**Kick-off memo: manual changeover switch, 630 A**

Cabinet builders who feed a three-phase load from either mains or a standby supply want to change over by hand. We will offer them a three-pole changeover knife switch-disconnector with arc chutes, a centre off position and a side lever outside the cabinet. Plan on 20,000 a year at a factory cost of about €75.

**Electrical**
- 660 V, 50 Hz; 630 A in open air, 500 A enclosed; 16 kA for one second; load breaking to IEC 60947-3.
- The two supplies must never be joined.
- At off, at least 25 mm of open gap in total per pole.
- At least 8 mm of air from live parts to earth and to exposed dead metal.

**Fit**
- Panel: M8 screws at 236 x 50 mm. Lever axis 120.5 mm above the panel; nothing inside the cabinet higher than 250 mm.
- Bars: 35 mm wide, on edge, M12 bolts parallel to the lever axis, poles 65 mm apart. The load enters at the back at axis height; the supplies enter at the front, 36 mm above and below it. Terminals end 104 mm from the axis, bolts 17.5 mm in.
- Side wall: outer face 150 mm from the middle pole, give or take 3 mm; 60 mm opening; three M5 screws on a 79 mm circle. IP3X there.
- Mass under 7 kg, so one fitter can hang it.

**Use**
- Hand force under 250 N; it must survive 250 N against its end stops. The lever stays put in all three positions, reaches at most 210 mm from its axis and 100 mm from the wall, and comes off by hand.
- Arc gas must not blow towards the lever side.
- Indoors, with dust and some condensation. Yearly cleaning with the supply dead; the chutes come out without tools, with the switch still on its panel.

We have presses, moulding, machining and assembly in house, and regular suppliers for castings, powder parts, springs, plating, extrusions, rubber and fasteners.

The designer's answer:

**Two supplies that must never meet**

The surest interlock is to have only one moving conductor per pole. Two coupled one-way switches would need twelve terminals instead of nine, and a linkage between them. Each would keep its own housing, shaft and blades, so the pair would pass 7 kg. The fixing pattern leaves no room side by side, and two 120 mm housings stacked with their chutes pass 250 mm.

So one shaft carries a straight blade pair through each pole. At off the blades stand upright. At 45° one way, they join the upper front contact to the lower arm of a forked common contact at the back; at 45° the other way, the lower front contact to the upper arm. Every transfer passes through off.

A blade hinged on the common terminal would save one opening contact, but it would have to open the whole 25 mm in one gap with one arc. A centre-pivoted blade breaks twice. Its edge stands 12 mm from the centre plane and the contact's edge about 26 mm. With the sideways offset between them, that leaves 14.6 mm at each end, 29 mm in all.

**Carrying 630 A through a sliding joint**

The 35 mm bars suggest 35 x 5 mm terminals: 630 / 175 = 3.6 A/mm², which I hold along the path, bolt holes aside. Brass, at about 28% of copper's conductivity, would need terminals 18 mm thick. Copper it is, about 1.9 kg of it, and the cost aim keeps every piece a flat stamping.

Each blade is 24 x 4 mm. Less its bevelled edges, a pair has 178 mm². At the 6.2 mm pin holes the blade widens to 29 mm, giving 182 mm². The fork's arms are 182 mm² at their narrowest, because one arm carries everything.

Two springs per pole squeeze the blades. With 1.4 mm wire, a rate near 24.6 N/mm and 3 mm of compression, each gives 74 N, so each blade end presses with 74 N. Half-sheared pegs hold the open blades 4 mm apart, and the 5 mm contact lifts them by 1 mm. In a fault the blades carry parallel currents and attract, which helps the joint. One second at 16 kA is 91 A/mm² and heats the copper by about 50 K.

**Two arcs a pole**

The contact's edge leans 5°, and the blades leave its tip last, about 60 mm from the shaft. Five steel plates stand on each side of a chute there; the four inner ones have notches open from 52 to 67 mm. Cheeks and a cover close the chute's sides and top, and gas leaves at front and back. It therefore passes over the bars, which need clear space.

All six chutes are alike, for cost. The cheeks are 1.5 mm vulcanised fibre: it punches cleanly and stands arcs, but takes up damp, so it is lacquered. Spring latches hold each chute. The lower ones have 21 mm above the panel; their tongues and latches are short enough to come free after about 17.5 mm, and they slide out at the back.

**What the hand feels**

A stored-energy drive would make the breaking speed independent of the hand. It would have to push greased contacts, dragging with about 7 Nm, through 21° each time they close or open: 2.6 J before it accelerates anything. That is a second mechanism, and €75 does not carry it. The lever drives the blades directly.

Two opposed followers press on a hardened cam, so their forces cancel at the shaft. At off each has 122 N on a 40° flank: 2 x 122 N x tan 40° x 25.7 mm = 5.3 Nm. The blades first touch about 24° from off and the cam's crest is at about 29°, so a lever released with the contacts parted is driven back.

Two lugs on the cam stop the throw. With 250 N at 180 mm, each takes 45 Nm / (2 x 32 mm), about 700 N, on moulded shoulders.

**Reaching through a wall that may be 3 mm out**

The shaft ends in four lobes, one lower as a key. A wrapped steel sleeve slides on them with 16 mm engaged, or 13 to 19 mm as the wall moves. A pin joins it to a die-cast hub, which turns in a drawn flange on the wall. A master tooth lets the lever fit one way only.

A straight arm would run 13 mm from the wall, too close for knuckles. Leaning it 20° gives about 59 mm at mid-grip. In glass-filled polyamide with 3 mm rims and web, 250 N gives roughly 35 MPa at the eye. A wing screw takes it off by hand.

**Housing, tools and stacking**

Polyamide housings would be quicker to mould, but they soften near arcs and creep under clamped copper. I choose compression-moulded BMC, split in the plane of each pole's contacts. The middle section serves twice, so three moulds make four sections. Everything draws along the shaft, without undercuts. The contact seats are 0.3 mm shallower than the copper, so two M6 studs clamp all nine contacts. Moulded tubes sleeve the studs past each seam.

The shaft is also BMC, moulded across its axis so that its windows lie along the pull. The volume pays for dies for contacts, blades, plates and latches. Cam and followers are sintered, each a single outline; pins are cold headed; hub and wing screw are zinc castings. Studs, nuts, washers, rivets, cross pin and earth bolt are bought.

Assembly starts with the bare shaft. Sections, contacts and blade packs are added at off, the contacts and packs while the seams are open. Cam, followers and springs go into the right section, and the end plates shut them in. Studs, earth bolt and chutes follow. The handle unit goes on last, through the cabinet wall.

**Check against the memo**

- 630 A open, 500 A enclosed, 660 V load breaking, 16 kA: to be tested.
- Supplies never joined: met by geometry for the metal; that the arc is out before the other side closes is to be tested.
- Open gap 25 mm: 29 mm nominal, but only about 25 mm with all blade, cam and follower play taken up one way. That leaves nothing in hand, so closer fits or contact edges set further back have to be worked out, and the result is to be tested.
- Air 8 mm: met to earth, with 14 mm at the studs as the least. To the chutes' outer plates and latches, 8 mm nominal would fall short by 0.4 mm when a chute takes up its side play; shaft and blade play don't add to it, as the copper centres the blades that grip it. So the outer plates' notches and the latches are cut back 1 mm more: 8 - 0.4 + 1 = 8.6 mm, met, with a withstand test still to pass. That leaves the latches' hooks 1.8 mm wide. In 0.4 mm strip their hold on a chute would drop from about 11 N to 9 N; 0.45 mm strip gives 9 x (0.45 / 0.4)³ = 13 N.
- Panel, bar and wall interfaces: met. Foot slots at 236 x 50 mm, axis at 120.5 mm; 13 mm terminal holes 17.5 mm in, poles 65 mm apart, supplies 36 mm above and below the axis; three 5.5 mm flange holes on 79 mm, and 13 mm of sleeve still engaged with the wall 3 mm out.
- Height 250 mm: met, 220 mm.
- Mass 7 kg: met, 6.3 kg.
- Lever reach 210 and 100 mm: met, about 183 and 87 mm.
- Hand force 250 N: estimated at 165 N, to be tested.
- 250 N on the stops: to be tested on the moulded shoulders.
- Held positions: met. Off has 5.3 Nm; at on, the cam's 5.7 Nm adds to contact drag.
- IP3X at the wall: met with the lever fitted; the neck's gap is at most 0.4 mm and the flange's one open hole is 2 mm. With the lever off it is missed: the hub's M8 hole is open, and the hub can slide about 4 mm inward, which opens a gap of about 4 mm round its spline. A cap that closes the flange's opening has to be worked out.
- Gas away from the lever: not shown yet. The closed chute sides turn it to front and back, but some can rise between cheeks and housing windows; the flow is to be tested, and those gaps closed if it strays.
- Dust and condensation: to be tested.
- Chutes out without tools: missed, as latches that hold safely and still open by hand are to be worked out. Lever off by hand: met.
- €75: not costed. Direct drive, flat copper, shared moulds and like chutes serve it.

Some weak spots stay open. Breaking speed depends on the hand, so load breaking must be proved with a slow pull too; if that fails, the switch needs a spring drive. Towards the end of a throw the cam's pull falls to 5.7 Nm, less than the 7 Nm of drag, so the user must finish it, and a lever let go early can leave the contacts half closed. Stronger detent springs or steeper end notches must bring the pull above the drag. Two more could injure a fitter and must go before release. Safe holding of the chutes is missed: the latches hold one with only about 13 N, which must be proved against arc pressure. Hooks that lock behind the ledges and open to a finger, not to a pull, have to be worked out; whether fingers reach the lower ones must be tried. Locking off by padlock is missed too: it means removing the lever, since a locked cabinet leaves it free to turn from outside, onto someone working on the load. Eyes on lever and wall flange have to be worked out that one padlock joins only at off; its shackle's slack must neither let the lever off its 12 mm spline nor let it turn until less than 25 mm of gap is open. From the nominal 29 mm that is 2 mm at each end, about 52 mm from the shaft, so only about 2°, and the play counted above already uses that up: the gap must be widened first. The model has neither the locking hooks nor the padlock eyes yet.

design.py (build123d, millimetres) builds the pieces and their assembly, and ends with product, the parts list, where each made piece names the folder of its shop programs. Its other words: bodies: what moves as one, the first standing still; joins: how the copies of a body hold; joints: a tree, each at 0 in the pose drawn; holds_by: the pair that keeps a setting, or hand, or load; stops: copies that meet at the end of a range; followers: pushed along until they touch; springs: their two ends; order: each copy with the way it comes from, and how far; show: about six seconds of the product at work; stands: false if it is held, hung or bolted down; mounted: what a wall, door or bench holds; yearly: how many are made in a year; spec: the ratings, loads, sizes and flows of such a product; tools: tool points with their payload. Part 1 of 2:

FILE: design.py
"""Three-pole changeover knife switch-disconnector, 630 A, 660 V, with arc chutes and an offset side lever."""
from math import atan2, cos, radians, sin, sqrt, tan

from build123d import *


# Frame
PITCH = 65
POLES = (-PITCH, 0, PITCH)
SHAFT_Z = 120.5
THROW = 45
DRAFT, ROUND_DRAFT = 0.5, 1
GATE_FLAT = 0.3  # where a gate is trimmed off a round rim
PLAY = 0.2  # the usual clearance of a moulded or punched fit

# Housing; sizes that end in _UP are measured from the shaft
BODY_W, BODY_H, BODY_R, WALL = 113, 120, 8, 4.3
BODY_END = 102.5
WINDOW_W, WINDOW_L = 47, 69
RECESS_W, RECESS_DEPTH = 62, 3.5
CHAMBER_MIDDLE, CHAMBER_LEFT, CHAMBER_RIGHT = 30, 33, 20  # from the pole to each section's wall
BEARING_D, BEARING_FROM = 58, 14
TRACK_D, TRACK_TO = 50.2, 23.5  # a dry counterbore beside each bearing, in which a clasp's ends ride
RIB_FROM, RIB_TO = 20, 26  # where the faces of the slanting ribs meet
GUSSET = 11  # lands for the contacts in the chambers' corners
SEAM_GAP = 0.3  # a pole's three contacts stand this far out of their seats, so that the studs clamp each of them
CATCH_UP, CATCH_FROM, CATCH_W, GUIDE_W = 50, 12.5, 6, 3.5  # ledges for the chutes' latches and guides for their cheeks
STUD_Y, STUD_D, STUD_HOLE, STUD_L = 43, 6, 6.6, 235
BOSS_D, SPIGOT_D, SPIGOT_L = 22, 15, 10  # the spigots sleeve the studs across each seam

# End plates
PLATE_W, PLATE_T, PLATE_TOP, PLATE_R = 105.5, 2.5, 176.5, 4.5
FOOT_END, SLOT_X, SLOT_Y, SLOT_W = 126, 118, 25, 9  # slots for M8 at 236 x 50
PLATE_HOLE, EARTH_Z, EARTH_HOLE = 37, 30, 9  # the earth bolt takes an M8 lug
FACE = BODY_END + PLATE_T
WASHER_T, EARTH_LOCK_T = 1.6, 2

# Fixed contacts: terminals for M12 lugs or 35 mm bars
CONTACT_T, TERMINAL_W, TERMINAL_END, TERMINAL_HOLE, ROWS = 5, 35, 104, 13, 72
HOLE_Y = TERMINAL_END - TERMINAL_W / 2
ROW_IN, ROW_OUT = (ROWS - TERMINAL_W) / 2, (ROWS + TERMINAL_W) / 2
SHOULDER = BODY_W / 2 - WALL - PLAY
CROTCH = SPIGOT_D / 2 + PLAY
KNIFE_Y, KNIFE_RAKE, HEEL_UP = 26, 5, 30  # the knife's tip leads: it stands in the splitters' notch, and the blades leave it last
KNIFE_TIP, KNIFE_HEEL, FORK_HEEL = ((KNIFE_Y + (ROW_OUT - up) * tan(radians(KNIFE_RAKE)), up) for up in (ROW_OUT, HEEL_UP, CROTCH))
KNIFE_LAND, BEVEL, BEVEL_PAST = 1, 15, 10
EAR_Y, EAR_UP = 46, 12
DIRECTION_OUTLINE = [(TERMINAL_END, ROW_IN, 1), (TERMINAL_END, ROW_OUT, 1), (*KNIFE_TIP, 2.5), (*KNIFE_HEEL, 2.5),
                     (EAR_Y, EAR_UP, 2.5), (SHOULDER, EAR_UP, 2), (SHOULDER, ROW_IN, 2)]
# One arm of the fork carries the whole current, and is nowhere narrower than the terminal
FORK_ARM = [(TERMINAL_END, TERMINAL_W / 2, 1), (SHOULDER + ROWS / 2, TERMINAL_W / 2, 5), (SHOULDER, ROW_OUT, 3),
            (*KNIFE_TIP, 2.5), (*FORK_HEEL, 2.5), (STUD_Y + CROTCH, CROTCH, 7.5)]
COMMON_OUTLINE = FORK_ARM + [(x, -y, r) for x, y, r in reversed(FORK_ARM)]
KNIFE = [KNIFE_TIP, KNIFE_HEEL]
FORK_KNIVES = [[KNIFE_TIP, FORK_HEEL], [(x, -y) for x, y in (FORK_HEEL, KNIFE_TIP)]]

# Blade packs
BLADE_L, BLADE_W, BLADE_T, BLADE_R = 122, 24, 4, 8
BELLY_W, BELLY_L, BELLY_TAPER = 29, 28, 10  # wider at the pin holes, to keep its section
BLADE_SIDE = [(BLADE_W / 2, BLADE_L / 2, BLADE_R), (BLADE_W / 2, BELLY_L / 2 + BELLY_TAPER, 5), (BELLY_W / 2, BELLY_L / 2, 5)]
BLADE_HALF = [(x, -y, r) for x, y, r in BLADE_SIDE] + BLADE_SIDE[::-1]
BLADE_LEAD, BLADE_BEVEL, LEAD_FROM = 2, 30, 38
BLADE_EDGES = [[(s * BLADE_W / 2, s * y) for y in end] for s in (1, -1) for end in ((-BLADE_L / 2, -LEAD_FROM), (LEAD_FROM, BLADE_L / 2))]
BLADE_X = CONTACT_T / 2 + BLADE_T  # from the pole to a closed blade's back
SPACER_D, SPACER_H, SPACER_PITCH = 5, 2, 44  # half-sheared pegs, on which the open blades rest; a contact lifts them 1 apart
PIN_D, PIN_L, PIN_PITCH, PIN_CHAMFER, PIN_HEAD_D, PIN_HEAD_H = 6, 25.5, 16, 0.5, 9, 1.8
GROOVE_D, GROOVE_W = 4.8, 1.8
CONTACT_SPRING = {"wire": 1.4, "outer": 10, "active_coils": 2.5, "free_length": 12, "fitted_length": 9}  # 74 N
CLASP_T, CLASP_L, CLASP_SLOT = 1.5, 49, 5.1
CLASP_X = BLADE_X + CONTACT_SPRING["fitted_length"]  # springs and clasp lie on the side away from the earthed detent
GROOVE_END = BLADE_X + CLASP_X + CLASP_T
CLASP_HALF = [(BELLY_W / 2, (PIN_PITCH - CLASP_SLOT) / 2, 0.8), (-CLASP_SLOT / 2, (PIN_PITCH - CLASP_SLOT) / 2, 2.4),
              (-CLASP_SLOT / 2, (PIN_PITCH + CLASP_SLOT) / 2, 2.4), (BELLY_W / 2, (PIN_PITCH + CLASP_SLOT) / 2, 0.8),
              (BELLY_W / 2, 15, 2), (4, CLASP_L / 2, 5), (-4, CLASP_L / 2, 5), (-BELLY_W / 2, 15, 2)]
CLASP_OUTLINE = CLASP_HALF + [(x, -y, r) for x, y, r in reversed(CLASP_HALF)]

# Shaft and detent
SHAFT_D, JOURNAL_D, SHAFT_END = 46, 30, 125
END_FLOAT, PACK_FLOAT = 0.6, 0.4  # each way: of the shaft in the housing, and of a pack in the shaft
CORE_L, CORE_W = 19, 34
LOBE_TOP, LOBE_W, LOBE_FLANK = 17, 12, 15
LOBE_R, VALLEY_R = 3, 5.2  # the sleeve's strip is bent over these
KEY_DROP = 1.5  # one lobe is lower, so that the handle goes on one way only
END_CORES = [(-BODY_END, 20, 9), (SHAFT_END, 14, 43)]  # place, diameter and depth: hollow ends
CAM_R, CAM_T, CAM_PLAY, ON_ROOT = 28, 10, 0.15, 22
OFF_ROOT, OFF_FLANK, OFF_FLANK_L = 20.5, 40, 5.5  # the middle notch is deeper and steeper
CREST = 30  # degrees from off. The blades first touch at 24; short of the crest the cam drives them back to off
STOP_R, STOP_W = 35, 6  # the cam's two lugs
CAM_TRACK = [(2 * THROW - CREST, CAM_R, 2), (THROW, ON_ROOT, 2), (CREST, CAM_R, 2), (20, 26.3, 15)]  # degrees from off, radius, rounding
ON_HALF = atan2(CAM_R * sin(radians(THROW - CREST)), CAM_R * cos(radians(THROW - CREST)) - ON_ROOT)
FOLLOWER_W, FOLLOWER_L, NOSE_R, NOSE_L = 27, 22, 4, 2.5
SPRING_UP, SPRING_PITCH, POCKET_W = 32, 12, 10  # the two springs' seats in a follower
NOSE_UP, NOSE_OFF = ON_ROOT + NOSE_R / sin(ON_HALF), OFF_ROOT + NOSE_R / cos(radians(OFF_FLANK))
DETENT_ROOM = CAM_T + 2 * PLAY
DETENT_X = BODY_END - DETENT_ROOM / 2
DETENT_SPRING = {"wire": 1.5, "outer": 9.5, "active_coils": 8, "free_length": 29, "fitted_length": 23}  # 61 N at off
DETENT_SEAT = SPRING_UP + DETENT_SPRING["fitted_length"]

# Six like arc chutes
CHUTE_W, CHUTE_L, CHUTE_TOP, FIBRE_T = 35, 90, 99.5, 1.5
CHUTE_SEAT = BODY_H / 2 - 0.1
TONGUE_UP, TONGUE_Y = 44.5, WINDOW_L / 2 - 2 * PLAY  # short, so that a lower chute comes out above the mounting panel
CHEEK = [(TONGUE_Y, TONGUE_UP, 4), (TONGUE_Y, CHUTE_SEAT, 0), (CHUTE_L / 2, CHUTE_SEAT, 0.8), (CHUTE_L / 2, CHUTE_TOP, 0.8)]
COVER_UP, COVER_TABS, COVER_TAB_W = 94, (-39, 0, 39), 6
FAN = (10, 14.5, 19, 23.5, 28)
SPLITTER_T = 1.2
TABS, TAB_W, TAB_SLOT, HEAD_W, HEAD_H = (58, 78), 3, 1.6, 5, 0.5
INNER = {"notch": [(0, 67, 3), (9.5, 63.5, 4), (11, 52, 1)], "top": 85}
OUTER = {"notch": [(0, 73, 6), (15.5, 69, 6), (15.5, 55, 0.8)], "top": 95}  # it can be touched, so its notch keeps 8 from blades and knives, whatever the chute's side play
LATCH_X, LATCH_W, LATCH_T, LATCH_R, LATCH_TOP, LATCH_KNEE = 14.1, 6.5, 0.45, 2, 92, 70.5
HOOK = [(11.5, 35), (3, -60), (6, 0)]  # each leg's length, then the bend after it; the last leads the free latch into the window
HOOK_W, HOOK_TAPER = 1.8, (1.5, 5.5)  # below the knee a latch is cut back, 8 clear of the blades whatever the chute's side play
RIVET_AT, RIVET_D, RIVET_HOLE, PEG_AT, PEG_D, PEG_H = 78, 2, 2.1, 87.5, 2.8, 0.7

# Handle
SHEET = 1.5
SLEEVE_X, SLEEVE_L, SLEEVE_T = 109, 48, 2  # it slides on the shaft's lobes, so the cabinet's wall may stand 3 nearer or further
CROSS_PIN_X, CROSS_PIN_D, CROSS_PIN_L = 150, 5, 40
HUB_PIN_HOLE = 6  # the pin is tight in the sleeve only, so that the lobes carry the torque and can rock
FLANGE_X, FLANGE_D, DISH_D, DISH_FLOOR_D, DISH_DEPTH = 150, 92, 61, 56, 10
FLANGE_PCD, FLANGE_HOLE, FLANGE_START, PIP_D, PIP_ANGLE = 79, 5.5, 15, 2, 75  # three M5 screws in the cabinet wall
HUB_DISC_D, HUB_DISC_T, HUB_SPIGOT_L, HUB_WALL, NECK_D = 48, 2.5, 15, 3.5, 30
NECK_L = SHEET + 2 * PLAY
HUB_X = FLANGE_X + DISH_DEPTH - PLAY
SPLINE_TEETH, SPLINE_ROOT, SPLINE_D, SPLINE_W, SPLINE_L = 8, 16, 22, 3.4, 12
LEVER_X = HUB_X + NECK_L
EYE_D, EYE_L, EYE_RIB = 42, 16, 2.5
LEVER_L, LEVER_LEAN = 192, 20  # the arm leans away from the cabinet wall
ARM_FROM, ARM_AT = 15, EYE_L / 2  # where its middle plane leaves the eye, which takes both rims whole
ARM_W, ARM_T, WEB = 29, 14, 3
WAIST_W, GRIP_W, GUARD_AT, GUARD_H = 28, 42, 115, 1.2
BEAD_W, BEAD_H = 3, 1
LEVER_HOLE, LEVER_HOLE_AT, EJECTORS = 4.5, 178, (50, 80, 145)
KNOB_D, KNOB_T = 41, 2.5
WING_L, WING_H, WING_T = 32, 11, 4.5
SCREW_D, SCREW_PITCH, SCREW_L, WAVE_T = 8, 1.25, 18, 0.5

UP = (Align.CENTER, Align.CENTER, Align.MIN)


def polar(r, angle):
    return r * cos(radians(angle)), r * sin(radians(angle))


def both_sides(half):
    """Completes an outline that is symmetric about x = 0."""
    return half + [(-x, y, r) for x, y, r in reversed(half) if x]


def rounded(corners):
    """A sketch from corners (x, y, radius)."""
    with BuildSketch() as sketch:
        Polygon(*[c[:2] for c in corners], align=None)
        for x, y, r in corners:
            if r:
                fillet(sketch.vertices().sort_by_distance((x, y, 0))[0], r)
    return sketch.sketch


def all_round(corners, count):
    """An outline from one tooth's corners (point, radius), repeated round the origin."""
    return [(*tuple(p.rotate(Axis.Z, k * 360 / count))[:2], r) for k in range(count) for p, r in corners]


def sink(sketch, z, depth, draft=DRAFT):
    """Cuts a drafted pocket from height z: downward, or upward if the depth is negative."""
    for face in sketch.faces():
        facing = face if face.normal_at().Z * depth < 0 else -face
        extrude(Pos(0, 0, z) * facing, abs(depth), taper=draft, mode=Mode.SUBTRACT)


def clover(grow=0.0):
    """The four-lobed coupling of shaft, cam, sleeve and hub."""
    corner = Vector(LOBE_TOP + grow, LOBE_W / 2 + grow * tan(radians(45 - LOBE_FLANK / 2)))
    valley = Vector(polar(corner.dot(Vector(polar(1, 90 - LOBE_FLANK))) / cos(radians(45 - LOBE_FLANK)), 45))
    lobe_r = max(LOBE_R + grow, 1)
    lobes = all_round([(Vector(corner.X, -corner.Y), lobe_r), (corner, lobe_r), (valley, VALLEY_R - grow)], 4)
    key = [(corner.X - KEY_DROP, s * (corner.Y + KEY_DROP * tan(radians(LOBE_FLANK))), lobe_r) for s in (-1, 1)]
    return rounded(key + lobes[2:])


def spline(length, grow=0.0):
    """The straight-sided, drafted teeth between hub and lever. Two are joined as a master tooth, so the lever fits one way only."""
    with BuildPart() as teeth:
        for z in (0, length):
            root, tip, side = (size / 2 + grow - z * tan(radians(ROUND_DRAFT)) for size in (SPLINE_ROOT, SPLINE_D, SPLINE_W))
            with BuildSketch(Plane.XY.offset(z)):
                add(rounded(all_round([(Vector(p), 0.8) for p in ((root, -side), (tip, -side), (tip, side), (root, side))], SPLINE_TEETH)[1:-1]))
        loft(ruled=True)
    return teeth.part


def gated_disc(d):
    with BuildSketch() as sketch:
        Circle(d / 2)
        with Locations((0, -d / 2)):
            Rectangle(d, 2 * GATE_FLAT, mode=Mode.SUBTRACT)
    return sketch.sketch


def at_studs(d):
    with BuildSketch() as sketch:
        with GridLocations(2 * STUD_Y, 0, 2, 1):
            Circle(d / 2)
    return sketch.sketch


def half_pole(pole, chamber, seats, recess=False, bore_from=0):
    """Half a pole's housing along z, from the mould's parting to the seam. The half with seats holds the contacts."""
    land, floor = pole - CONTACT_T / 2, pole - chamber
    seam = land + CONTACT_T - SEAM_GAP if seats else land
    side, roof = SHOULDER + PLAY, ROW_OUT + PLAY
    with BuildSketch() as rooms:
        add(rounded(both_sides([(side - GUSSET, -roof, 3), (side, GUSSET - roof, 3), (side, roof - GUSSET, 3), (side - GUSSET, roof, 3)])))
        with PolarLocations(0, 2):
            Polygon((RIB_FROM, 0), (RIB_FROM + 40, -40), (RIB_TO + 40, -40), (RIB_TO, 0), (RIB_TO + 40, 40), (RIB_FROM + 40, 40), align=None, mode=Mode.SUBTRACT)
            Polygon((RIB_TO, 0), (RIB_TO + BOSS_D / 2, -BOSS_D / 2), (BODY_W, -BOSS_D / 2), (BODY_W, BOSS_D / 2), (RIB_TO + BOSS_D / 2, BOSS_D / 2), align=None, mode=Mode.SUBTRACT)
    with BuildSketch() as windows:
        with GridLocations(0, BODY_H, 1, 2):
            Rectangle(WINDOW_L, BODY_H - 2 * CATCH_UP + 4)
    with BuildSketch() as recesses:
        with GridLocations(0, BODY_H, 1, 2):
            Rectangle(WINDOW_L, 2 * RECESS_DEPTH)
    with BuildSketch() as bore:
        Circle(SHAFT_D / 2 + PLAY + (seam - bore_from) * tan(radians(ROUND_DRAFT)))
    with BuildSketch() as track:
        Circle(TRACK_D / 2)
    with BuildSketch() as contacts:
        add(rounded(FORK_ARM[:-1] + COMMON_OUTLINE[len(FORK_ARM) + 1:]))
        add(rounded(DIRECTION_OUTLINE), rotation=180)
        mirror(about=Plane.XZ)
        offset(amount=PLAY)
    with BuildPart() as half:
        with BuildSketch():
            RectangleRounded(BODY_W, BODY_H, BODY_R)
        extrude(amount=seam, taper=DRAFT)
        sink(rooms.sketch, seam, seam - floor)
        with BuildSketch(Plane.XY.offset(floor)):
            Circle(BEARING_D / 2)
        extrude(amount=chamber - BEARING_FROM, taper=ROUND_DRAFT)
        with BuildSketch(Plane.XY.offset(floor)):
            with GridLocations(WINDOW_L + CATCH_W / 2, CATCH_UP + ROW_OUT + 1, 2, 2):
                Rectangle(CATCH_W, ROW_OUT + 1 - CATCH_UP)
        extrude(amount=chamber - CATCH_FROM, taper=DRAFT)
        sink(windows.sketch, seam, seam - pole + min(WINDOW_W / 2, chamber))
        with BuildSketch(Plane.XY.offset(floor)):
            with GridLocations(WINDOW_L, CATCH_UP + ROW_OUT + 1, 2, 2):
                Rectangle(2 * GUIDE_W, ROW_OUT + 1 - CATCH_UP)
        extrude(amount=chamber - CHUTE_W / 2 - FIBRE_T - 2 * PLAY, taper=DRAFT)
        if recess:
            sink(recesses.sketch, seam, seam - pole + RECESS_W / 2)
        sink(bore.sketch, seam, seam - bore_from, ROUND_DRAFT)
        if seats:
            sink(track.sketch, seam, seam - pole + TRACK_TO)
            sink(contacts.sketch, seam, seam - land)
            extrude(Pos(0, 0, land) * at_studs(SPIGOT_D), CONTACT_T + SPIGOT_L, taper=DRAFT)
        else:
            sink(at_studs(SPIGOT_D + PLAY), seam, SPIGOT_L + 2 * PLAY)
        mouth = land + (CONTACT_T + SPIGOT_L if seats else -SPIGOT_L)
        sink(at_studs(STUD_HOLE + 2 * mouth * tan(radians(DRAFT))), mouth, mouth)
    return half.part


def plate_lip():
    """The rim of an end section round the top and sides of its plate."""
    with BuildPart() as lip:
        with BuildSketch():
            RectangleRounded(BODY_W, BODY_H, BODY_R)
            with Locations((0, PLATE_TOP / 2 - SHAFT_Z)):
                RectangleRounded(PLATE_W + 2 * PLAY, PLATE_TOP + 2 * PLAY, PLATE_R, mode=Mode.SUBTRACT)
            with Locations((0, -BODY_H / 2)):
                Rectangle(BODY_W, 2 * BODY_R, mode=Mode.SUBTRACT)
        extrude(amount=-PLATE_T)
    return lip.part


def make_left_section():
    pole = BODY_END - PITCH
    with BuildPart() as section:
        add(half_pole(pole, CHAMBER_LEFT, seats=True, bore_from=pole - CHAMBER_LEFT))
        add(plate_lip())
        with BuildSketch():
            Circle(JOURNAL_D / 2 + PLAY)
        extrude(amount=pole - CHAMBER_LEFT, taper=-ROUND_DRAFT, mode=Mode.SUBTRACT)
    return section.part


def make_middle_section():
    with BuildPart() as section:
        add(half_pole(PITCH / 2, CHAMBER_MIDDLE, seats=True, recess=True))
        add(half_pole(PITCH / 2, CHAMBER_MIDDLE, seats=False, recess=True), rotation=(180, 0, 0))
    return section.part


def make_right_section():
    pole = BODY_END - PITCH
    with BuildSketch() as detent_room:  # the followers' guides, and the shoulders on which the cam's lugs end both throws
        with PolarLocations(-STOP_W / 2 / sin(radians(THROW)), 2):
            Polygon((0, 0), polar(2 * STOP_R, -THROW), polar(2 * STOP_R, THROW), align=None)
        Circle(STOP_R + 2 * PLAY, mode=Mode.INTERSECT)
        Circle(CAM_R + 2 * PLAY)
        Rectangle(FOLLOWER_W + PLAY, 2 * DETENT_SEAT - PLAY)
        fillet(vertices(), 1.5)
        offset(amount=DETENT_ROOM * tan(radians(ROUND_DRAFT)), kind=Kind.INTERSECTION)
    with BuildSketch() as coring:
        RectangleRounded(2 * SHOULDER, 2 * SHOULDER, 3)
        Circle(STOP_R + WALL, mode=Mode.SUBTRACT)
        Rectangle(BODY_W, SPIGOT_D, mode=Mode.SUBTRACT)
        Rectangle(FOLLOWER_W + 2 * WALL, BODY_H, mode=Mode.SUBTRACT)
    with BuildPart() as section:
        add(half_pole(pole, CHAMBER_RIGHT, seats=False, bore_from=DETENT_ROOM))
        add(plate_lip())
        sink(coring.sketch, 0, CHAMBER_RIGHT + WALL - pole, ROUND_DRAFT)
        sink(detent_room.sketch, 0, -DETENT_ROOM, ROUND_DRAFT)
    return section.part


def make_end_plate():
    """Inner face on x = 0, foot toward +x."""
    foot = FOOT_END - BODY_END
    with BuildPart() as plate:
        with BuildSketch(Plane.XZ):
            add(rounded([(0, 0, 2 * PLATE_T), (foot, 0, 0), (foot, PLATE_T, 0), (PLATE_T, PLATE_T, PLATE_T), (PLATE_T, PLATE_TOP, 0), (0, PLATE_TOP, 0)]))
        extrude(amount=PLATE_W / 2, both=True)
        fillet(plate.edges().filter_by(Axis.X).group_by(Axis.Z)[-1] + plate.edges().filter_by(Axis.Z).group_by(Axis.X)[-1], PLATE_R)
        with BuildSketch(Plane.YZ):
            with Locations((0, SHAFT_Z)):
                Circle(PLATE_HOLE / 2)
                with GridLocations(2 * STUD_Y, 0, 2, 1):
                    Circle(STUD_HOLE / 2)
            with Locations((0, EARTH_Z)):
                Circle(EARTH_HOLE / 2)
        extrude(amount=PLATE_T, mode=Mode.SUBTRACT)
        with BuildSketch():
            with Locations((foot, SLOT_Y), (foot, -SLOT_Y)):
                SlotCenterToCenter(2 * (FOOT_END - SLOT_X), SLOT_W)
        extrude(amount=PLATE_T, mode=Mode.SUBTRACT)
    return plate.part


def bevel(start, end, z, angle):
    """Bevels the edge from start to end, with the metal on its left: from height z upward, or downward if the angle is negative."""
    along = (Vector(end) - Vector(start)).normalized()
    across = Plane((Vector(end) + Vector(start)) / 2, x_dir=Vector(0, 0, 1).cross(along), z_dir=along)
    slope = tan(radians(angle))
    with BuildSketch(across) as wedge:
        Polygon((-1, z - slope), (8, z + 8 * slope), (-1, z + 8 * slope), align=None)
    extrude(wedge.sketch, (Vector(end) - Vector(start)).length / 2 + BEVEL_PAST, both=True, mode=Mode.SUBTRACT)


def fixed_contact(outline, row, knives):
    with BuildPart() as contact:
        with BuildSketch():
            add(rounded(outline))
            with Locations((HOLE_Y, row)):
                Circle(TERMINAL_HOLE / 2, mode=Mode.SUBTRACT)
        extrude(amount=CONTACT_T / 2, both=True)
        for knife in knives:
            for way in (1, -1):
                bevel(*knife, way * KNIFE_LAND / 2, way * BEVEL)
    return contact.part


def make_direction_contact():
    return fixed_contact(DIRECTION_OUTLINE, ROWS / 2, [KNIFE])


def make_common_contact():
    return fixed_contact(COMMON_OUTLINE, 0, FORK_KNIVES)


def make_contact_blade():
    """The wiping face lies on z = 0."""
    with BuildPart() as blade:
        with BuildSketch():
            add(rounded(both_sides(BLADE_HALF)))
            with GridLocations(0, PIN_PITCH, 1, 2):
                Circle((PIN_D + PLAY) / 2, mode=Mode.SUBTRACT)
        extrude(amount=BLADE_T)
        for edge in BLADE_EDGES:
            bevel(*edge, BLADE_LEAD, -BLADE_BEVEL)
        with GridLocations(0, SPACER_PITCH, 1, 2):
            Cylinder(SPACER_D / 2, 2 * SPACER_H)
            with Locations((0, 0, BLADE_T)):
                Hole(SPACER_D / 2, SPACER_H)
    return blade.part


def make_blade_pin():
    """The head bears on z = 0."""
    with BuildPart() as pin:
        Cylinder(PIN_D / 2, PIN_L, align=UP)
        chamfer(pin.edges().group_by(Axis.Z)[-1], PIN_CHAMFER)
        with Locations((0, 0, GROOVE_END - GROOVE_W / 2)):
            Cylinder(PIN_D / 2, GROOVE_W, mode=Mode.SUBTRACT)
            Cylinder(GROOVE_D / 2, GROOVE_W)
        with Locations((0, 0, -PIN_HEAD_H)):
            Cylinder(PIN_HEAD_D / 2, PIN_HEAD_H, align=UP)
    return pin.part


def make_clasp_plate():
    """Slides sideways into the pins' grooves; its ends ride in the housing's track and centre the pack."""
    with BuildPart() as clasp:
        extrude(rounded(CLASP_OUTLINE), CLASP_T)
    return clasp.part


def ring(outside, bore, height):
    with BuildPart() as tube:
        Cylinder(outside / 2, height, align=UP)
        Hole(bore / 2)
    return tube.part


def coil(spring):
    return ring(spring["outer"], spring["outer"] - 2 * spring["wire"], spring["fitted_length"])


def make_contact_spring():
    return coil(CONTACT_SPRING)


def make_detent_spring():
    return coil(DETENT_SPRING)


def make_detent_follower():
    with BuildPart() as follower:
        with BuildSketch():
            with Locations((0, NOSE_L)):
                Rectangle(FOLLOWER_W, FOLLOWER_L - NOSE_L, align=(Align.CENTER, Align.MIN))
                SlotCenterToCenter(2 * NOSE_L, 2 * NOSE_R, rotation=90)
            with Locations((0, SPRING_UP - NOSE_UP)), GridLocations(SPRING_PITCH, 0, 2, 1):
                Rectangle(POCKET_W, FOLLOWER_L, align=(Align.CENTER, Align.MIN), mode=Mode.SUBTRACT)
            fillet(vertices().filter_by(lambda v: v.Y > 1), 0.4)
        extrude(amount=CAM_T / 2, both=True)
    return follower.part


def make_detent_cam():
    """At off: three notches above and three below for the opposed followers, and a stop lug to each side."""
    lip, rise = polar(OFF_FLANK_L, OFF_FLANK)
    quarter = [(STOP_R, STOP_W / 2, 1.5), (CAM_R - 2, STOP_W / 2, 1.5), *((*polar(r, 90 - angle), rounding) for angle, r, rounding in CAM_TRACK),
               (lip, OFF_ROOT + rise, 2), (0, OFF_ROOT, 2)]
    with BuildPart() as cam:
        with BuildSketch():
            add(rounded(both_sides([(x, -y, r) for x, y, r in reversed(quarter)] + quarter)))
            add(clover(CAM_PLAY), mode=Mode.SUBTRACT)
        extrude(amount=CAM_T / 2, both=True)
    return cam.part


def shaft_length(section, start, end):
    """One section along x, with both ends drafted away from the parting."""
    back = SHAFT_D * tan(radians(DRAFT))
    with BuildPart() as length:
        extrude(Plane.YZ.offset(start - 1) * section, end - start + 2, dir=(1, 0, 0))
        with BuildSketch(Plane.XZ):
            Polygon((start, 0), (start + back, -SHAFT_D), (end - back, -SHAFT_D), (end, 0), (end - back, SHAFT_D), (start + back, SHAFT_D), align=None)
        extrude(amount=SHAFT_D, both=True, mode=Mode.INTERSECT)
    return length.part


def make_shaft():
    """Along x, at off: the windows run along z, which is the mould's pull."""
    r, journal, drum = SHAFT_D / 2, Circle(JOURNAL_D / 2), Circle(SHAFT_D / 2)
    window_x = BLADE_X - PIN_L / 2
    with BuildPart() as shaft:
        add(shaft_length(drum, END_FLOAT - PITCH - CHAMBER_LEFT, BODY_END - CAM_T - END_FLOAT))
        add(shaft_length(journal, -BODY_END, -PITCH))
        add(shaft_length(clover(), PITCH + CHAMBER_RIGHT, SHAFT_END))
        for x, d, depth in END_CORES:
            with BuildSketch(Plane((x, 0, 0), z_dir=(-x, 0, 0))):
                Circle(d / 2)
            extrude(amount=depth, taper=ROUND_DRAFT, mode=Mode.SUBTRACT)
        for side in (Plane.XY, Plane.XY.rotated((180, 0, 0))):
            with BuildSketch(side):  # one end of a window guides a blade's back, and is grooved for the pins' heads
                with GridLocations(PITCH, 0, 3, 1):
                    with Locations((window_x, 0)):
                        Rectangle(PIN_L + 2 * PACK_FLOAT, BELLY_W + 2 * PLAY)
                    Rectangle(2 * (BLADE_X + PIN_HEAD_H + PACK_FLOAT + PLAY), PIN_HEAD_D + 1)
            extrude(amount=r, taper=-DRAFT, mode=Mode.SUBTRACT)
            with BuildSketch(side.offset(WALL / 2)):  # coring
                with Locations((window_x + PIN_HEAD_H / 2, 0)), GridLocations(PITCH, 0, 2, 1):
                    RectangleRounded(CORE_L, CORE_W, 3)
            extrude(amount=r, taper=-ROUND_DRAFT, mode=Mode.SUBTRACT)
    return shaft.part


def cheek_slots():
    """Place, length and width of each slot in a cheek."""
    plates = [(Rot(0, 0, 90 + s * a) * Pos(r, 0), TAB_W + 2 * PLAY, TAB_SLOT) for s in (1, -1) for a in FAN for r in TABS]
    return plates + [(Pos(y, COVER_UP + FIBRE_T / 2), COVER_TAB_W + 2 * PLAY, FIBRE_T + 2 * PLAY) for y in COVER_TABS]


def make_chute_cheek():
    with BuildPart() as cheek:
        with BuildSketch():
            add(rounded(both_sides(CHEEK)))
            for place, length, width in cheek_slots():
                with Locations(place):
                    Rectangle(length, width, mode=Mode.SUBTRACT)
        extrude(amount=FIBRE_T / 2, both=True)
    return cheek.part


def tabs(places, width, length):
    """Corners of a row of tabs on the edge that meets a cheek."""
    x = CHUTE_W / 2
    return [(x + out, at + side * width / 2, 0) for at in places for out, side in ((0, -1), (length, -1), (length, 1), (0, 1))]


def cover_outline():
    return both_sides([(CHUTE_W / 2, -CHUTE_L / 2, 0), *tabs(COVER_TABS, COVER_TAB_W, FIBRE_T + PLAY), (CHUTE_W / 2, CHUTE_L / 2, 0)])


def make_chute_cover():
    with BuildPart() as cover:
        extrude(rounded(cover_outline()), FIBRE_T)
    return cover.part


def splitter_outline(plate, staked=False):
    tab = FIBRE_T if staked else FIBRE_T + HEAD_H * HEAD_W / TAB_W
    return both_sides([*plate["notch"], (CHUTE_W / 2, *plate["notch"][-1][1:]), *tabs(TABS, TAB_W, tab), (CHUTE_W / 2, plate["top"], 1)])


def make_splitter_plate(staked=True, kind=INNER):
    with BuildPart() as plate:
        with BuildSketch():
            add(rounded(splitter_outline(kind, staked)))
            if staked:  # the tabs' ends are spread over the cheeks
                with Locations(*[(s * (CHUTE_W / 2 + FIBRE_T + HEAD_H / 2), r) for s in (1, -1) for r in TABS]):
                    Rectangle(HEAD_H, HEAD_W)
        extrude(amount=SPLITTER_T / 2, both=True)
    return plate.part


def make_long_splitter(staked=True):
    """It carries two latches, each on a rivet and a half-sheared peg."""
    with BuildPart() as plate:
        add(make_splitter_plate(staked, OUTER))
        with GridLocations(2 * LATCH_X, 0, 2, 1):
            with Locations((0, RIVET_AT)):
                Hole(RIVET_HOLE / 2)
            with Locations((0, PEG_AT, SPLITTER_T / 2)):
                Cylinder(PEG_D / 2, PEG_H, align=UP)
            with Locations((0, PEG_AT, -SPLITTER_T / 2)):
                Cylinder(PEG_D / 2, PEG_H, align=UP, mode=Mode.SUBTRACT)
    return plate.part


def latch_legs():
    return [(LATCH_TOP - LATCH_KNEE, FAN[-1]), *HOOK]


def make_left_latch(hand=1):
    """Lies on z = 0 from its top end toward +x; the hook rises at the far end."""
    point, heading, lower, upper = Vector(0, LATCH_T / 2), 0, [(0, 0, 0)], [(0, LATCH_T, 0)]
    for length, bend in latch_legs():
        point += Vector(polar(length, heading))
        for face, side in ((lower, -1), (upper, 1)):
            corner = point + Vector(polar(side * LATCH_T / 2 / cos(radians(bend / 2)), heading + bend / 2 + 90))
            face.append((corner.X, corner.Y, bend and LATCH_R + LATCH_T * (side * bend < 0)))
        heading += bend
    edge, cut = hand * LATCH_W / 2, hand * (HOOK_W - LATCH_W / 2)
    with BuildPart() as latch:
        with BuildSketch(Plane.XZ):
            add(rounded(lower + upper[::-1]))
        extrude(amount=LATCH_W / 2, both=True)
        with BuildSketch(Pos(LATCH_TOP - LATCH_KNEE, 0, LATCH_T / 2) * Rot(0, -FAN[-1], 0)):
            Polygon((HOOK_TAPER[0], edge), (HOOK_TAPER[1], cut), (CHUTE_W, cut), (CHUTE_W, edge), align=None)
        extrude(amount=LATCH_W, both=True, mode=Mode.SUBTRACT)
        for at, d in ((RIVET_AT, RIVET_HOLE), (PEG_AT, PEG_D + PLAY)):
            with Locations((LATCH_TOP - at, 0)):
                Hole(d / 2)
    return latch.part


def make_right_latch():
    return make_left_latch(-1)


def make_sleeve():
    with BuildPart() as sleeve:  # a welded seam runs along one lobe
        with BuildSketch():
            add(clover(PLAY + SLEEVE_T))
            add(clover(PLAY), mode=Mode.SUBTRACT)
        extrude(amount=SLEEVE_L)
        with Locations(Location((0, 0, CROSS_PIN_X - SLEEVE_X), (90, 0, 0))):
            Hole(CROSS_PIN_D / 2)
    return sleeve.part


def dish(rim, lift):
    """A face of the flange from its axis out to radius rim: the inner one (lift 0) or the outer (lift SHEET)."""
    slope = (DISH_D - DISH_FLOOR_D) / 2 / DISH_DEPTH
    out = lift * (sqrt(1 + slope**2) - slope)
    return [(0, DISH_DEPTH + lift, 0), (DISH_FLOOR_D / 2 + out, DISH_DEPTH + lift, 4 + lift), (DISH_D / 2 + out, lift, 6.5 - lift), (rim, lift, 0)]


def flange_holes():
    screws = [(polar(FLANGE_PCD / 2, FLANGE_START + a), FLANGE_HOLE) for a in (0, 120, 240)]
    return [((0, 0), NECK_D + 2 * PLAY), (polar(FLANGE_PCD / 2, PIP_ANGLE), PIP_D), *screws]


def make_wall_flange():
    with BuildPart() as flange:
        with BuildSketch(Plane.XZ):
            add(rounded(dish(FLANGE_D / 2, 0) + dish(FLANGE_D / 2, SHEET)[::-1]))
        revolve()
        for at, d in flange_holes():
            with Locations(at):
                Hole(d / 2)
    return flange.part


def make_drive_hub(drilled=True):
    """Lobes for the sleeve, a disc behind the flange, a neck in it and a spline for the lever; the disc's face is z = 0."""
    inward = Plane.XY.rotated((180, 0, 0))
    with BuildPart() as hub:
        with BuildSketch(inward):
            add(gated_disc(HUB_DISC_D))
        extrude(amount=HUB_DISC_T, taper=2)
        extrude(inward.offset(HUB_DISC_T) * clover(), HUB_SPIGOT_L, taper=0.8)
        Cylinder(NECK_D / 2, NECK_L, align=UP)
        add(Pos(0, 0, NECK_L) * spline(SPLINE_L))
        fillet(hub.faces().filter_by(Plane.XY).sort_by(Axis.Z)[-2].inner_wires().edges(), 0.4)
        extrude(inward.offset(HUB_DISC_T) * clover(-HUB_WALL), HUB_SPIGOT_L, taper=-2, mode=Mode.SUBTRACT)
        fillet(hub.edges().filter_by(Plane.XY).group_by(Axis.Z)[1].filter_by(lambda e: e.center().length < HUB_DISC_D / 2 - 2), 0.4)
        with BuildSketch(Plane.XY.offset(NECK_L + SPLINE_L)):
            Circle(SCREW_D / 2 - 1)
        extrude(amount=-SPLINE_L - NECK_L - HUB_DISC_T, taper=1.5, mode=Mode.SUBTRACT)
        if drilled:
            Hole(SCREW_D / 2)
            with Locations(Location((0, 0, CROSS_PIN_X - HUB_X), (90, 0, 0))):
                Hole(HUB_PIN_HOLE / 2)
    return hub.part


def arm_plane(lift=0.0):
    """The lever arm's leaning middle plane, shifted along the shaft."""
    return Plane(Pos(0, ARM_FROM, ARM_AT + lift) * Rot(LEVER_LEAN, 0, 0) * Pos(0, -ARM_FROM))


def arm_layer(half, start, end, inset):
    """An outline between two lifts of the arm's plane, drawn in by inset for draft, its far edge rounded."""
    outline = rounded(both_sides(half))
    with BuildPart() as layer:
        with BuildSketch(arm_plane(start)):
            add(outline)
        with BuildSketch(arm_plane(end)):
            add(outline)
            offset(amount=-inset)
        loft(ruled=True)
        fillet(layer.faces().sort_by(Axis((0, 0, 0), arm_plane().z_dir * (end - start)))[-1].edges(), 0.8)
    return layer.part


def make_lever():
    """Eye on z = 0, arm toward +y, hollowed on both faces, with a bead round the grip."""
    arm = [(ARM_W / 2, 11, 2), (ARM_W / 2, GUARD_AT - 1, 2), (WAIST_W / 2, GUARD_AT + 1, 2), (GRIP_W / 2, LEVER_L - 7, 5), (0, LEVER_L + 3, 35)]
    guard = [(ARM_W / 2 + GUARD_H, GUARD_AT + s * 1.8, 1.6) for s in (-1, 1)]
    bead = [(WAIST_W / 2 + BEAD_H, GUARD_AT - 0.5, 1), (GRIP_W / 2 + BEAD_H, LEVER_L - 7 + BEAD_H, 5 + BEAD_H), (0, LEVER_L + 3 + BEAD_H, 35)]
    shank_pocket = [(ARM_W / 2 - WEB, 14, 2), (ARM_W / 2 - WEB, GUARD_AT - 1.4, 3)]  # square-ended, for even walls
    grip_pocket = [(WAIST_W / 2 - WEB, GUARD_AT + 1.4, 1.5), (GRIP_W / 2 - WEB, LEVER_L - 9, 3), (0, LEVER_L - 1, 30)]
    with BuildPart() as lever:
        for s in (1, -1):
            add(arm_layer(arm, 0, s * ARM_T / 2, 0.5))
            add(arm_layer(bead, 0, s * BEAD_W / 2, 0.1))
            add(arm_layer(guard, 0, s * (ARM_T / 2 + GUARD_H), 0.5))
        for s in (1, -1):
            for pocket in (shank_pocket, grip_pocket):
                add(arm_layer(pocket, s * ARM_T / 2, s * WEB / 2, 0.2), mode=Mode.SUBTRACT)
        for height in (EYE_L - ARM_AT, -ARM_AT):
            with BuildSketch(Plane.XY.offset(ARM_AT)):
                add(gated_disc(EYE_D))
            extrude(amount=height, taper=1)
        with BuildSketch(Plane.XY.offset(EYE_L)):
            Circle(EYE_D / 2 + 0.5)
        extrude(amount=ARM_T, taper=-3, mode=Mode.SUBTRACT)
        with BuildSketch(mode=Mode.PRIVATE) as coring:
            Circle(EYE_D / 2 - WEB)
            Circle(SPLINE_D / 2 + EYE_RIB, mode=Mode.SUBTRACT)
            for angle in (45, -45):
                Rectangle(EYE_D, EYE_RIB, rotation=angle, mode=Mode.SUBTRACT)
        sink(coring.sketch, 0, WEB - EYE_L, ROUND_DRAFT)
        for at in EJECTORS:
            with BuildSketch(Plane(arm_plane().from_local_coords((0, at)))):
                Circle(LEVER_HOLE / 2)
            extrude(amount=WEB / 2 + 1, both=True)
        with BuildSketch(Plane(arm_plane().from_local_coords((0, LEVER_HOLE_AT)))):
            Circle(LEVER_HOLE / 2)
        extrude(amount=WEB, both=True, mode=Mode.SUBTRACT)
        add(spline(SPLINE_L + 0.5, 0.15), mode=Mode.SUBTRACT)
        chamfer(lever.faces().sort_by(Axis.Z)[0].inner_wires().sort_by_distance((0, 0, 0))[0].edges(), 0.4)
        Hole(SCREW_D / 2 + 0.5)
    return lever.part


def make_lever_screw():
    """A capped wing screw; its seat is z = 0."""
    with BuildPart() as screw:
        with BuildSketch(Plane.XZ):
            add(rounded([(0, -SCREW_L, 0), (SCREW_D / 2 - 1, -SCREW_L, 0), (SCREW_D / 2, 1 - SCREW_L, 0), (SCREW_D / 2, 0, 0.4), (KNOB_D / 2, 0, 0),
                         (KNOB_D / 2 - 0.1, KNOB_T, 1), (KNOB_D / 4, KNOB_T, 0.5), (KNOB_D / 4 - 1, KNOB_T + 1, 0.5), (0, KNOB_T + 1, 0)]))
        revolve()
        with BuildSketch(Plane.XY.offset(KNOB_T)):
            SlotOverall(WING_L, WING_T, rotation=90)
        extrude(amount=WING_H - KNOB_T, taper=3)
        fillet(screw.edges().group_by(Axis.Z)[-1], 1.2)
        split(bisect_by=Plane.XZ.offset(KNOB_D / 2 - GATE_FLAT), keep=Keep.BOTTOM)
    return screw.part


# Standard parts
def hexagon(flats, height):
    with BuildPart() as head:
        with BuildSketch():
            RegularPolygon(flats / 2, 6, major_radius=False)
        extrude(amount=height)
        with BuildSketch(Plane.XZ):
            Polygon((0, 0), (flats / 2 - 0.1, 0), (flats, height / 2), (flats / 2 - 0.1, height), (0, height), align=None)
        revolve(mode=Mode.INTERSECT)
    return head.part


def hex_nut(d, flats, height):
    with BuildPart() as nut:
        add(hexagon(flats, height))
        Hole(d / 2)
    return nut.part


def threaded_rod(d, length):
    with BuildPart() as rod:
        Cylinder(d / 2, length, align=(Align.CENTER, Align.CENTER, Align.MAX))
        chamfer(rod.edges().group_by(Axis.Z)[0], 0.6)
    return rod.part


def split_ring(outside, bore, height):
    with BuildPart() as washer:  # pressed flat; free, its ends stand a thickness apart
        add(ring(outside, bore, height))
        with Locations(Location((outside / 2, 0, height / 2), (30, 0, 0))):
            Box(outside / 2, 0.4, 4 * height, mode=Mode.SUBTRACT)
    return washer.part


def make_tie_stud():
    return threaded_rod(STUD_D, STUD_L)


def make_stud_washer():
    return ring(12, 6.4, WASHER_T)


def make_stud_lock_washer():
    return split_ring(11.8, 6.1, WASHER_T)


def make_stud_nut():
    return hex_nut(STUD_D, 10, 5.2)


def make_earth_bolt():
    with BuildPart() as bolt:
        add([hexagon(13, 5.3), threaded_rod(8, 20)])
    return bolt.part


def make_earth_washer():
    return ring(16, 8.4, WASHER_T)


def make_earth_lock_washer():
    return split_ring(14.8, 8.1, EARTH_LOCK_T)


def make_earth_nut():
    return hex_nut(8, 13, 6.8)


def make_wave_washer():
    """Pressed flat under the wing screw, which it keeps tight as the lever creeps."""
    return ring(16, 8.4, WAVE_T)


def make_cross_pin():
    with BuildPart() as pin:  # as fitted; free, it is 5.4 to 5.6 across
        with Locations((0, 0, -CROSS_PIN_L / 2)):
            Cylinder(CROSS_PIN_D / 2, CROSS_PIN_L)
            chamfer(pin.edges().filter_by(GeomType.CIRCLE), 1, 0.5)
            Hole(CROSS_PIN_D / 2 - 1)
            Box(0.6, CROSS_PIN_D, CROSS_PIN_L, align=(Align.CENTER, Align.MAX, Align.CENTER), mode=Mode.SUBTRACT)
    return pin.part


def make_latch_rivet():
    grip = SPLITTER_T + LATCH_T
    with BuildPart() as rivet:
        with Locations((0, 0, -0.7)):
            Sphere(1.9)
        split(bisect_by=Plane.XY)
        mirror(about=Plane.XY.offset(-grip / 2))
        Cylinder(RIVET_D / 2, grip, align=(Align.CENTER, Align.CENTER, Align.MAX))
    return rivet.part

if __name__ == "__main__":
    axis = Pos(0, 0, SHAFT_Z)
    rotor = axis * Rot(-THROW, 0, 0)
    along = Plane.YZ.location  # a piece's z along the shaft, its y upward
    turned = (Rot(0, 0, 0), Rot(0, 0, 180))
    chutes = [axis * Pos(x, 0, 0) * Rot(a, 0, 0) for a in (0, 180) for x in POLES]
    cheeks = [Pos(s * (CHUTE_W + FIBRE_T) / 2, 0, 0) * along for s in (-1, 1)]
    inner, outer = ([end * Rot(90 + a, 0, 0) for end in turned for a in fan] for fan in (FAN[:-1], FAN[-1:]))
    lefts, rights = ([plate * Pos(x, LATCH_TOP, SPLITTER_T / 2) * Rot(0, 0, -90) for plate in outer] for x in (-LATCH_X, LATCH_X))
    packs = [rotor * Pos(x, 0, 0) * turned[1] * along for x in POLES]
    guides = [axis * Pos(DETENT_X, 0, 0) * Rot(a, 0, 0) for a in (0, 180)]
    stud_ends = [axis * Pos(0, y, 0) * end * Pos(FACE, 0, 0) * along for end in turned for y in (-STUD_Y, STUD_Y)]
    earth = Pos(FACE, 0, EARTH_Z) * along
    pins = (-PIN_PITCH / 2, PIN_PITCH / 2)

    middle_section, end_plate = make_middle_section(), make_end_plate()
    direction_contact, common_contact = make_direction_contact(), make_common_contact()
    blade, pin, spring, clasp = make_contact_blade(), make_blade_pin(), make_contact_spring(), make_clasp_plate()
    follower, detent_spring = make_detent_follower(), make_detent_spring()
    cheek, cover, left_latch, right_latch = make_chute_cheek(), make_chute_cover(), make_left_latch(), make_right_latch()
    splitter, long_splitter, rivet = make_splitter_plate(), make_long_splitter(), make_latch_rivet()
    stud, washer, lock_washer, nut = make_tie_stud(), make_stud_washer(), make_stud_lock_washer(), make_stud_nut()
    earth_washer = make_earth_washer()

    assembly = Compound(children=[
        axis * Pos(-BODY_END, 0, 0) * along * make_left_section(),  # Left section-1
        *[axis * Pos(x, 0, 0) * along * middle_section for x in (-PITCH / 2, PITCH / 2)],  # Middle section
        axis * Pos(BODY_END, 0, 0) * turned[1] * along * make_right_section(),  # Right section-1
        *[end * Pos(BODY_END, 0, 0) * end_plate for end in turned],  # End plate
        *[axis * Pos(x, 0, 0) * row * along * direction_contact for x in POLES for row in (turned[1], Rot(180, 0, 0))],  # Direction contact
        *[axis * Pos(x, 0, 0) * along * common_contact for x in POLES],  # Common contact
        rotor * make_shaft(),  # Shaft-1
        *[pack * Rot(0, a, 0) * Pos(0, 0, CONTACT_T / 2) * blade for pack in packs for a in (180, 0)],  # Contact blade
        *[pack * Pos(0, y, -BLADE_X) * pin for pack in packs for y in pins],  # Blade pin
        *[pack * Pos(0, y, BLADE_X) * spring for pack in packs for y in pins],  # Contact spring
        *[pack * Pos(0, 0, CLASP_X) * clasp for pack in packs],  # Clasp plate
        rotor * Pos(DETENT_X, 0, 0) * along * make_detent_cam(),  # Detent cam-1
        *[guide * Pos(0, 0, NOSE_UP) * along * follower for guide in guides],  # Detent follower
        *[guide * Pos(0, s * SPRING_PITCH / 2, SPRING_UP) * detent_spring for guide in guides for s in (1, -1)],  # Detent spring
        *[chute * side * cheek for chute in chutes for side in cheeks],  # Chute cheek
        *[chute * Pos(0, 0, COVER_UP) * cover for chute in chutes],  # Chute cover
        *[chute * plate * splitter for chute in chutes for plate in inner],  # Splitter plate
        *[chute * plate * long_splitter for chute in chutes for plate in outer],  # Long splitter
        *[chute * place * left_latch for chute in chutes for place in lefts],  # Left latch
        *[chute * place * right_latch for chute in chutes for place in rights],  # Right latch
        *[chute * plate * Pos(x, RIVET_AT, SPLITTER_T / 2 + LATCH_T) * rivet for chute in chutes for plate in outer for x in (-LATCH_X, LATCH_X)],  # Latch rivet
        *[axis * Pos(STUD_L / 2, y, 0) * along * stud for y in (-STUD_Y, STUD_Y)],  # Tie stud
        *[end * washer for end in stud_ends],  # Stud washer
        *[end * Pos(0, 0, WASHER_T) * lock_washer for end in stud_ends],  # Stud lock washer
        *[end * Pos(0, 0, 2 * WASHER_T) * nut for end in stud_ends],  # Stud nut
        *[earth * Pos(0, 0, z) * earth_washer for z in (0, WASHER_T)],  # Earth washer
        earth * Pos(0, 0, 2 * WASHER_T) * make_earth_lock_washer(),  # Earth lock washer-1
        earth * Pos(0, 0, 2 * WASHER_T + EARTH_LOCK_T) * make_earth_bolt(),  # Earth bolt-1
        earth * Pos(0, 0, -PLATE_T) * Rot(180, 0, 0) * make_earth_nut(),  # Earth nut-1
        rotor * Pos(SLEEVE_X, 0, 0) * along * make_sleeve(),  # Sleeve-1
        rotor * Pos(CROSS_PIN_X, 0, CROSS_PIN_L / 2) * make_cross_pin(),  # Cross pin-1
        rotor * Pos(HUB_X, 0, 0) * along * make_drive_hub(),  # Drive hub-1
        axis * Pos(FLANGE_X, 0, 0) * along * make_wall_flange(),  # Wall flange-1
        rotor * Pos(LEVER_X, 0, 0) * along * make_lever(),  # Lever-1
        rotor * Pos(LEVER_X + EYE_L, 0, 0) * along * make_wave_washer(),  # Wave washer-1
        rotor * Pos(LEVER_X + EYE_L + WAVE_T, 0, 0) * along * make_lever_screw(),  # Lever screw-1
    ])


def made(name, material, finish, **more):
    return {name: {"folder": name.lower().replace(" ", "_"), "material": material, "finish": finish, **more}}


def copies(name, count, run=0):
    """Names of one run of count copies."""
    return [f"{name}-{run * count + k + 1}" for k in range(count)]


def put(names, way, travel, **more):
    return {"put": [names] if isinstance(names, str) else names, "from": way, "travel": travel, **more}


RIGHT, LEFT, FRONT, BACK = [1, 0, 0], [-1, 0, 0], [0, -1, 0], [0, 1, 0]
LENGTHWISE, SIDEWAYS = Vector(0, *polar(1, 90 - THROW)), Vector(0, *polar(1, -THROW))  # of the blades
SECTIONS = ["Left section-1", "Middle section-1", "Middle section-2", "Right section-1"]


def pack_steps(pole):
    return {"group": f"pack {pole + 1}", "steps": [
        {"put": copies("Blade pin", 2, pole)}, *[put(blade, LEFT, 30) for blade in copies("Contact blade", 2, pole)],
        put(copies("Contact spring", 2, pole), LEFT, 20), put(copies("Clasp plate", 1, pole), SIDEWAYS, 30)]}


def chute_joins(chute):
    plates = copies("Splitter plate", 8, chute) + copies("Long splitter", 2, chute)
    latches = copies("Left latch", 2, chute) + copies("Right latch", 2, chute)
    return ([[plate, cheek, "stake"] for plate in plates for cheek in copies("Chute cheek", 2, chute)]
            + [[latch, SECTIONS[chute % 3 + side], "snap"] for latch, side in zip(latches, (0, 1, 1, 0))])


def chute_steps(chute):
    """Chutes 0 to 2 drop in from above; 3 to 5 slide in between panel and housing, and are pushed up."""
    cheeks, up, ends = copies("Chute cheek", 2, chute), (1, -1)[chute // 3], []
    for end, s in enumerate((-up, up), 2 * chute + 1):
        out = [0, s * cos(radians(FAN[-1])), -up * sin(radians(FAN[-1]))]
        ends.append({"group": f"latch plate {end}", "steps": [
            {"put": [f"Long splitter-{end}"]}, put([f"Left latch-{end}", f"Right latch-{end}"], out, 15), put(copies("Latch rivet", 2, end - 1), out, 20)]})
    steps = [{"put": cheeks[:1]}, put(copies("Splitter plate", 8, chute), RIGHT, 45), *[put("@" + end["group"], RIGHT, 45) for end in ends],
             put(copies("Chute cover", 1, chute), RIGHT, 45), put(cheeks[1], RIGHT, 10)]
    path = [[0, 0, 30]] if up > 0 else [[0, 0, -19], [0, 150, 0]]
    return [*ends, {"group": f"chute {chute + 1}", "steps": steps}, {"put": [f"@chute {chute + 1}"], "path": path}]


def slid(shift, *sections):
    """Middle sections pushed along the shaft, to open a seam."""
    return {SECTIONS[k]: [shift, 0, 0] for k in sections}


DETENTS = [("upper", 1), ("lower", -1)]
SCREW_THREAD = {"d": SCREW_D, "pitch": SCREW_PITCH}
GREY, BROWN, ZINC = "#d9d6d6 plastic", "#6b3b2e plastic", "zinc steel"

product = {
    "name": "Three-pole changeover knife switch-disconnector, 630 A",
    "yearly": 20000,
    "pieces": {
        **made("Left section", "BMC", GREY),
        **made("Middle section", "BMC", GREY),
        **made("Right section", "BMC", GREY),
        **made("End plate", "steel DC01", ZINC),
        **made("Direction contact", "copper ETP", "silver"),
        **made("Common contact", "copper ETP", "silver"),
        **made("Shaft", "BMC", "#f0eee8 plastic"),
        **made("Contact blade", "copper ETP", "copper"),
        **made("Blade pin", "cold-heading steel C10C", ZINC),
        **made("Contact spring", "spring steel", "blackened steel"),
        **made("Clasp plate", "steel DC01", ZINC),
        **made("Detent cam", "sintered steel", "blackened steel"),
        **made("Detent follower", "sintered steel", "blackened steel"),
        **made("Detent spring", "spring steel", "blackened steel"),
        **made("Chute cheek", "vulcanised fibre", BROWN),
        **made("Chute cover", "vulcanised fibre", BROWN),
        **made("Splitter plate", "steel DC01", ZINC, set=True),
        **made("Long splitter", "steel DC01", ZINC, set=True),
        **made("Left latch", "stainless spring steel 301", "stainless steel", flexible=True),
        **made("Right latch", "stainless spring steel 301", "stainless steel", flexible=True),
        **made("Sleeve", "structural steel S355", ZINC),
        **made("Drive hub", "zinc", "zinc", threads=[{"male": False, **SCREW_THREAD, "from": [0, 0, NECK_L + SPLINE_L], "to": [0, 0, -HUB_DISC_T]}]),
        **made("Wall flange", "steel DC01", ZINC),
        **made("Lever", "PA6-GF30", "black plastic"),
        **made("Lever screw", "zinc", "zinc", threads=[{"male": True, **SCREW_THREAD, "from": [0, 0, -2], "to": [0, 0, -SCREW_L]}]),
        "Latch rivet": {"bought": "RIVET 2x1.7"},
        "Cross pin": {"bought": "slotted spring pin ISO 8752 5 x 40, heavy duty, 17.54 kN", "material": "spring steel", "finish": "oiled spring steel", "grams": 3.7},
        "Wave washer": {"bought": "DIN137 M8"},
        "Tie stud": {"bought": f"ROD M{STUD_D}x{STUD_L}"},
        "Stud washer": {"bought": "ISO7089 M6"},
        "Stud lock washer": {"bought": "spring lock washer M6, DIN 127 B, 6.1 x 11.8 x 1.6", "material": ZINC, "finish": ZINC, "grams": 0.9},
        "Stud nut": {"bought": "ISO4032 M6"},
        "Earth washer": {"bought": "ISO7089 M8"},
        "Earth lock washer": {"bought": "spring lock washer M8, DIN 127 B, 8.1 x 14.8 x 2", "material": ZINC, "finish": ZINC, "grams": 1.6},
        "Earth bolt": {"bought": "ISO4017 M8x20"},
        "Earth nut": {"bought": "ISO4032 M8"},
    },
    "bodies": {
        "frame": SECTIONS,
        "rotor": ["Shaft-1", "Detent cam-1", "Sleeve-1", "Cross pin-1", "Drive hub-1", "Lever-1", "Wave washer-1", "Lever screw-1",
                  *copies("Contact blade", 6), *copies("Blade pin", 6), *copies("Contact spring", 6), *copies("Clasp plate", 3)],
        "upper follower": ["Detent follower-1"],
        "lower follower": ["Detent follower-2"],
    },
    "joins": [join for chute in range(6) for join in chute_joins(chute)] + [["Cross pin-1", "Sleeve-1", "press"]],
    "joints": [
        {"name": "lever", "type": "hinge", "on": "frame", "moves": "rotor", "at": [0, 0, SHAFT_Z], "axis": RIGHT, "range": [0, 2 * THROW], "holds_by": ["Detent follower-1", "Detent cam-1"]},
        *[{"name": f"{row} detent", "type": "slide", "on": "frame", "moves": f"{row} follower", "at": [DETENT_X, 0, SHAFT_Z + up * NOSE_UP], "axis": [0, 0, up],
           "range": [NOSE_OFF - NOSE_UP, CAM_R + NOSE_R - NOSE_UP]} for row, up in DETENTS],
    ],
    "stops": [{"joint": "lever", "at": at, "between": ["Detent cam-1", "Right section-1"]} for at in (0, 2 * THROW)],
    "followers": [{"joint": f"{row} detent", "between": [f"Detent follower-{k + 1}", "Detent cam-1"], "toward": -1} for k, (row, _) in enumerate(DETENTS)],
    "springs": [{"copy": name, "from": [f"{row} follower", [DETENT_X, y, SHAFT_Z + up * SPRING_UP]], "to": ["frame", [DETENT_X, y, SHAFT_Z + up * DETENT_SEAT]]}
                for k, (row, up) in enumerate(DETENTS) for name, y in zip(copies("Detent spring", 2, k), (up * SPRING_PITCH / 2, -up * SPRING_PITCH / 2))],
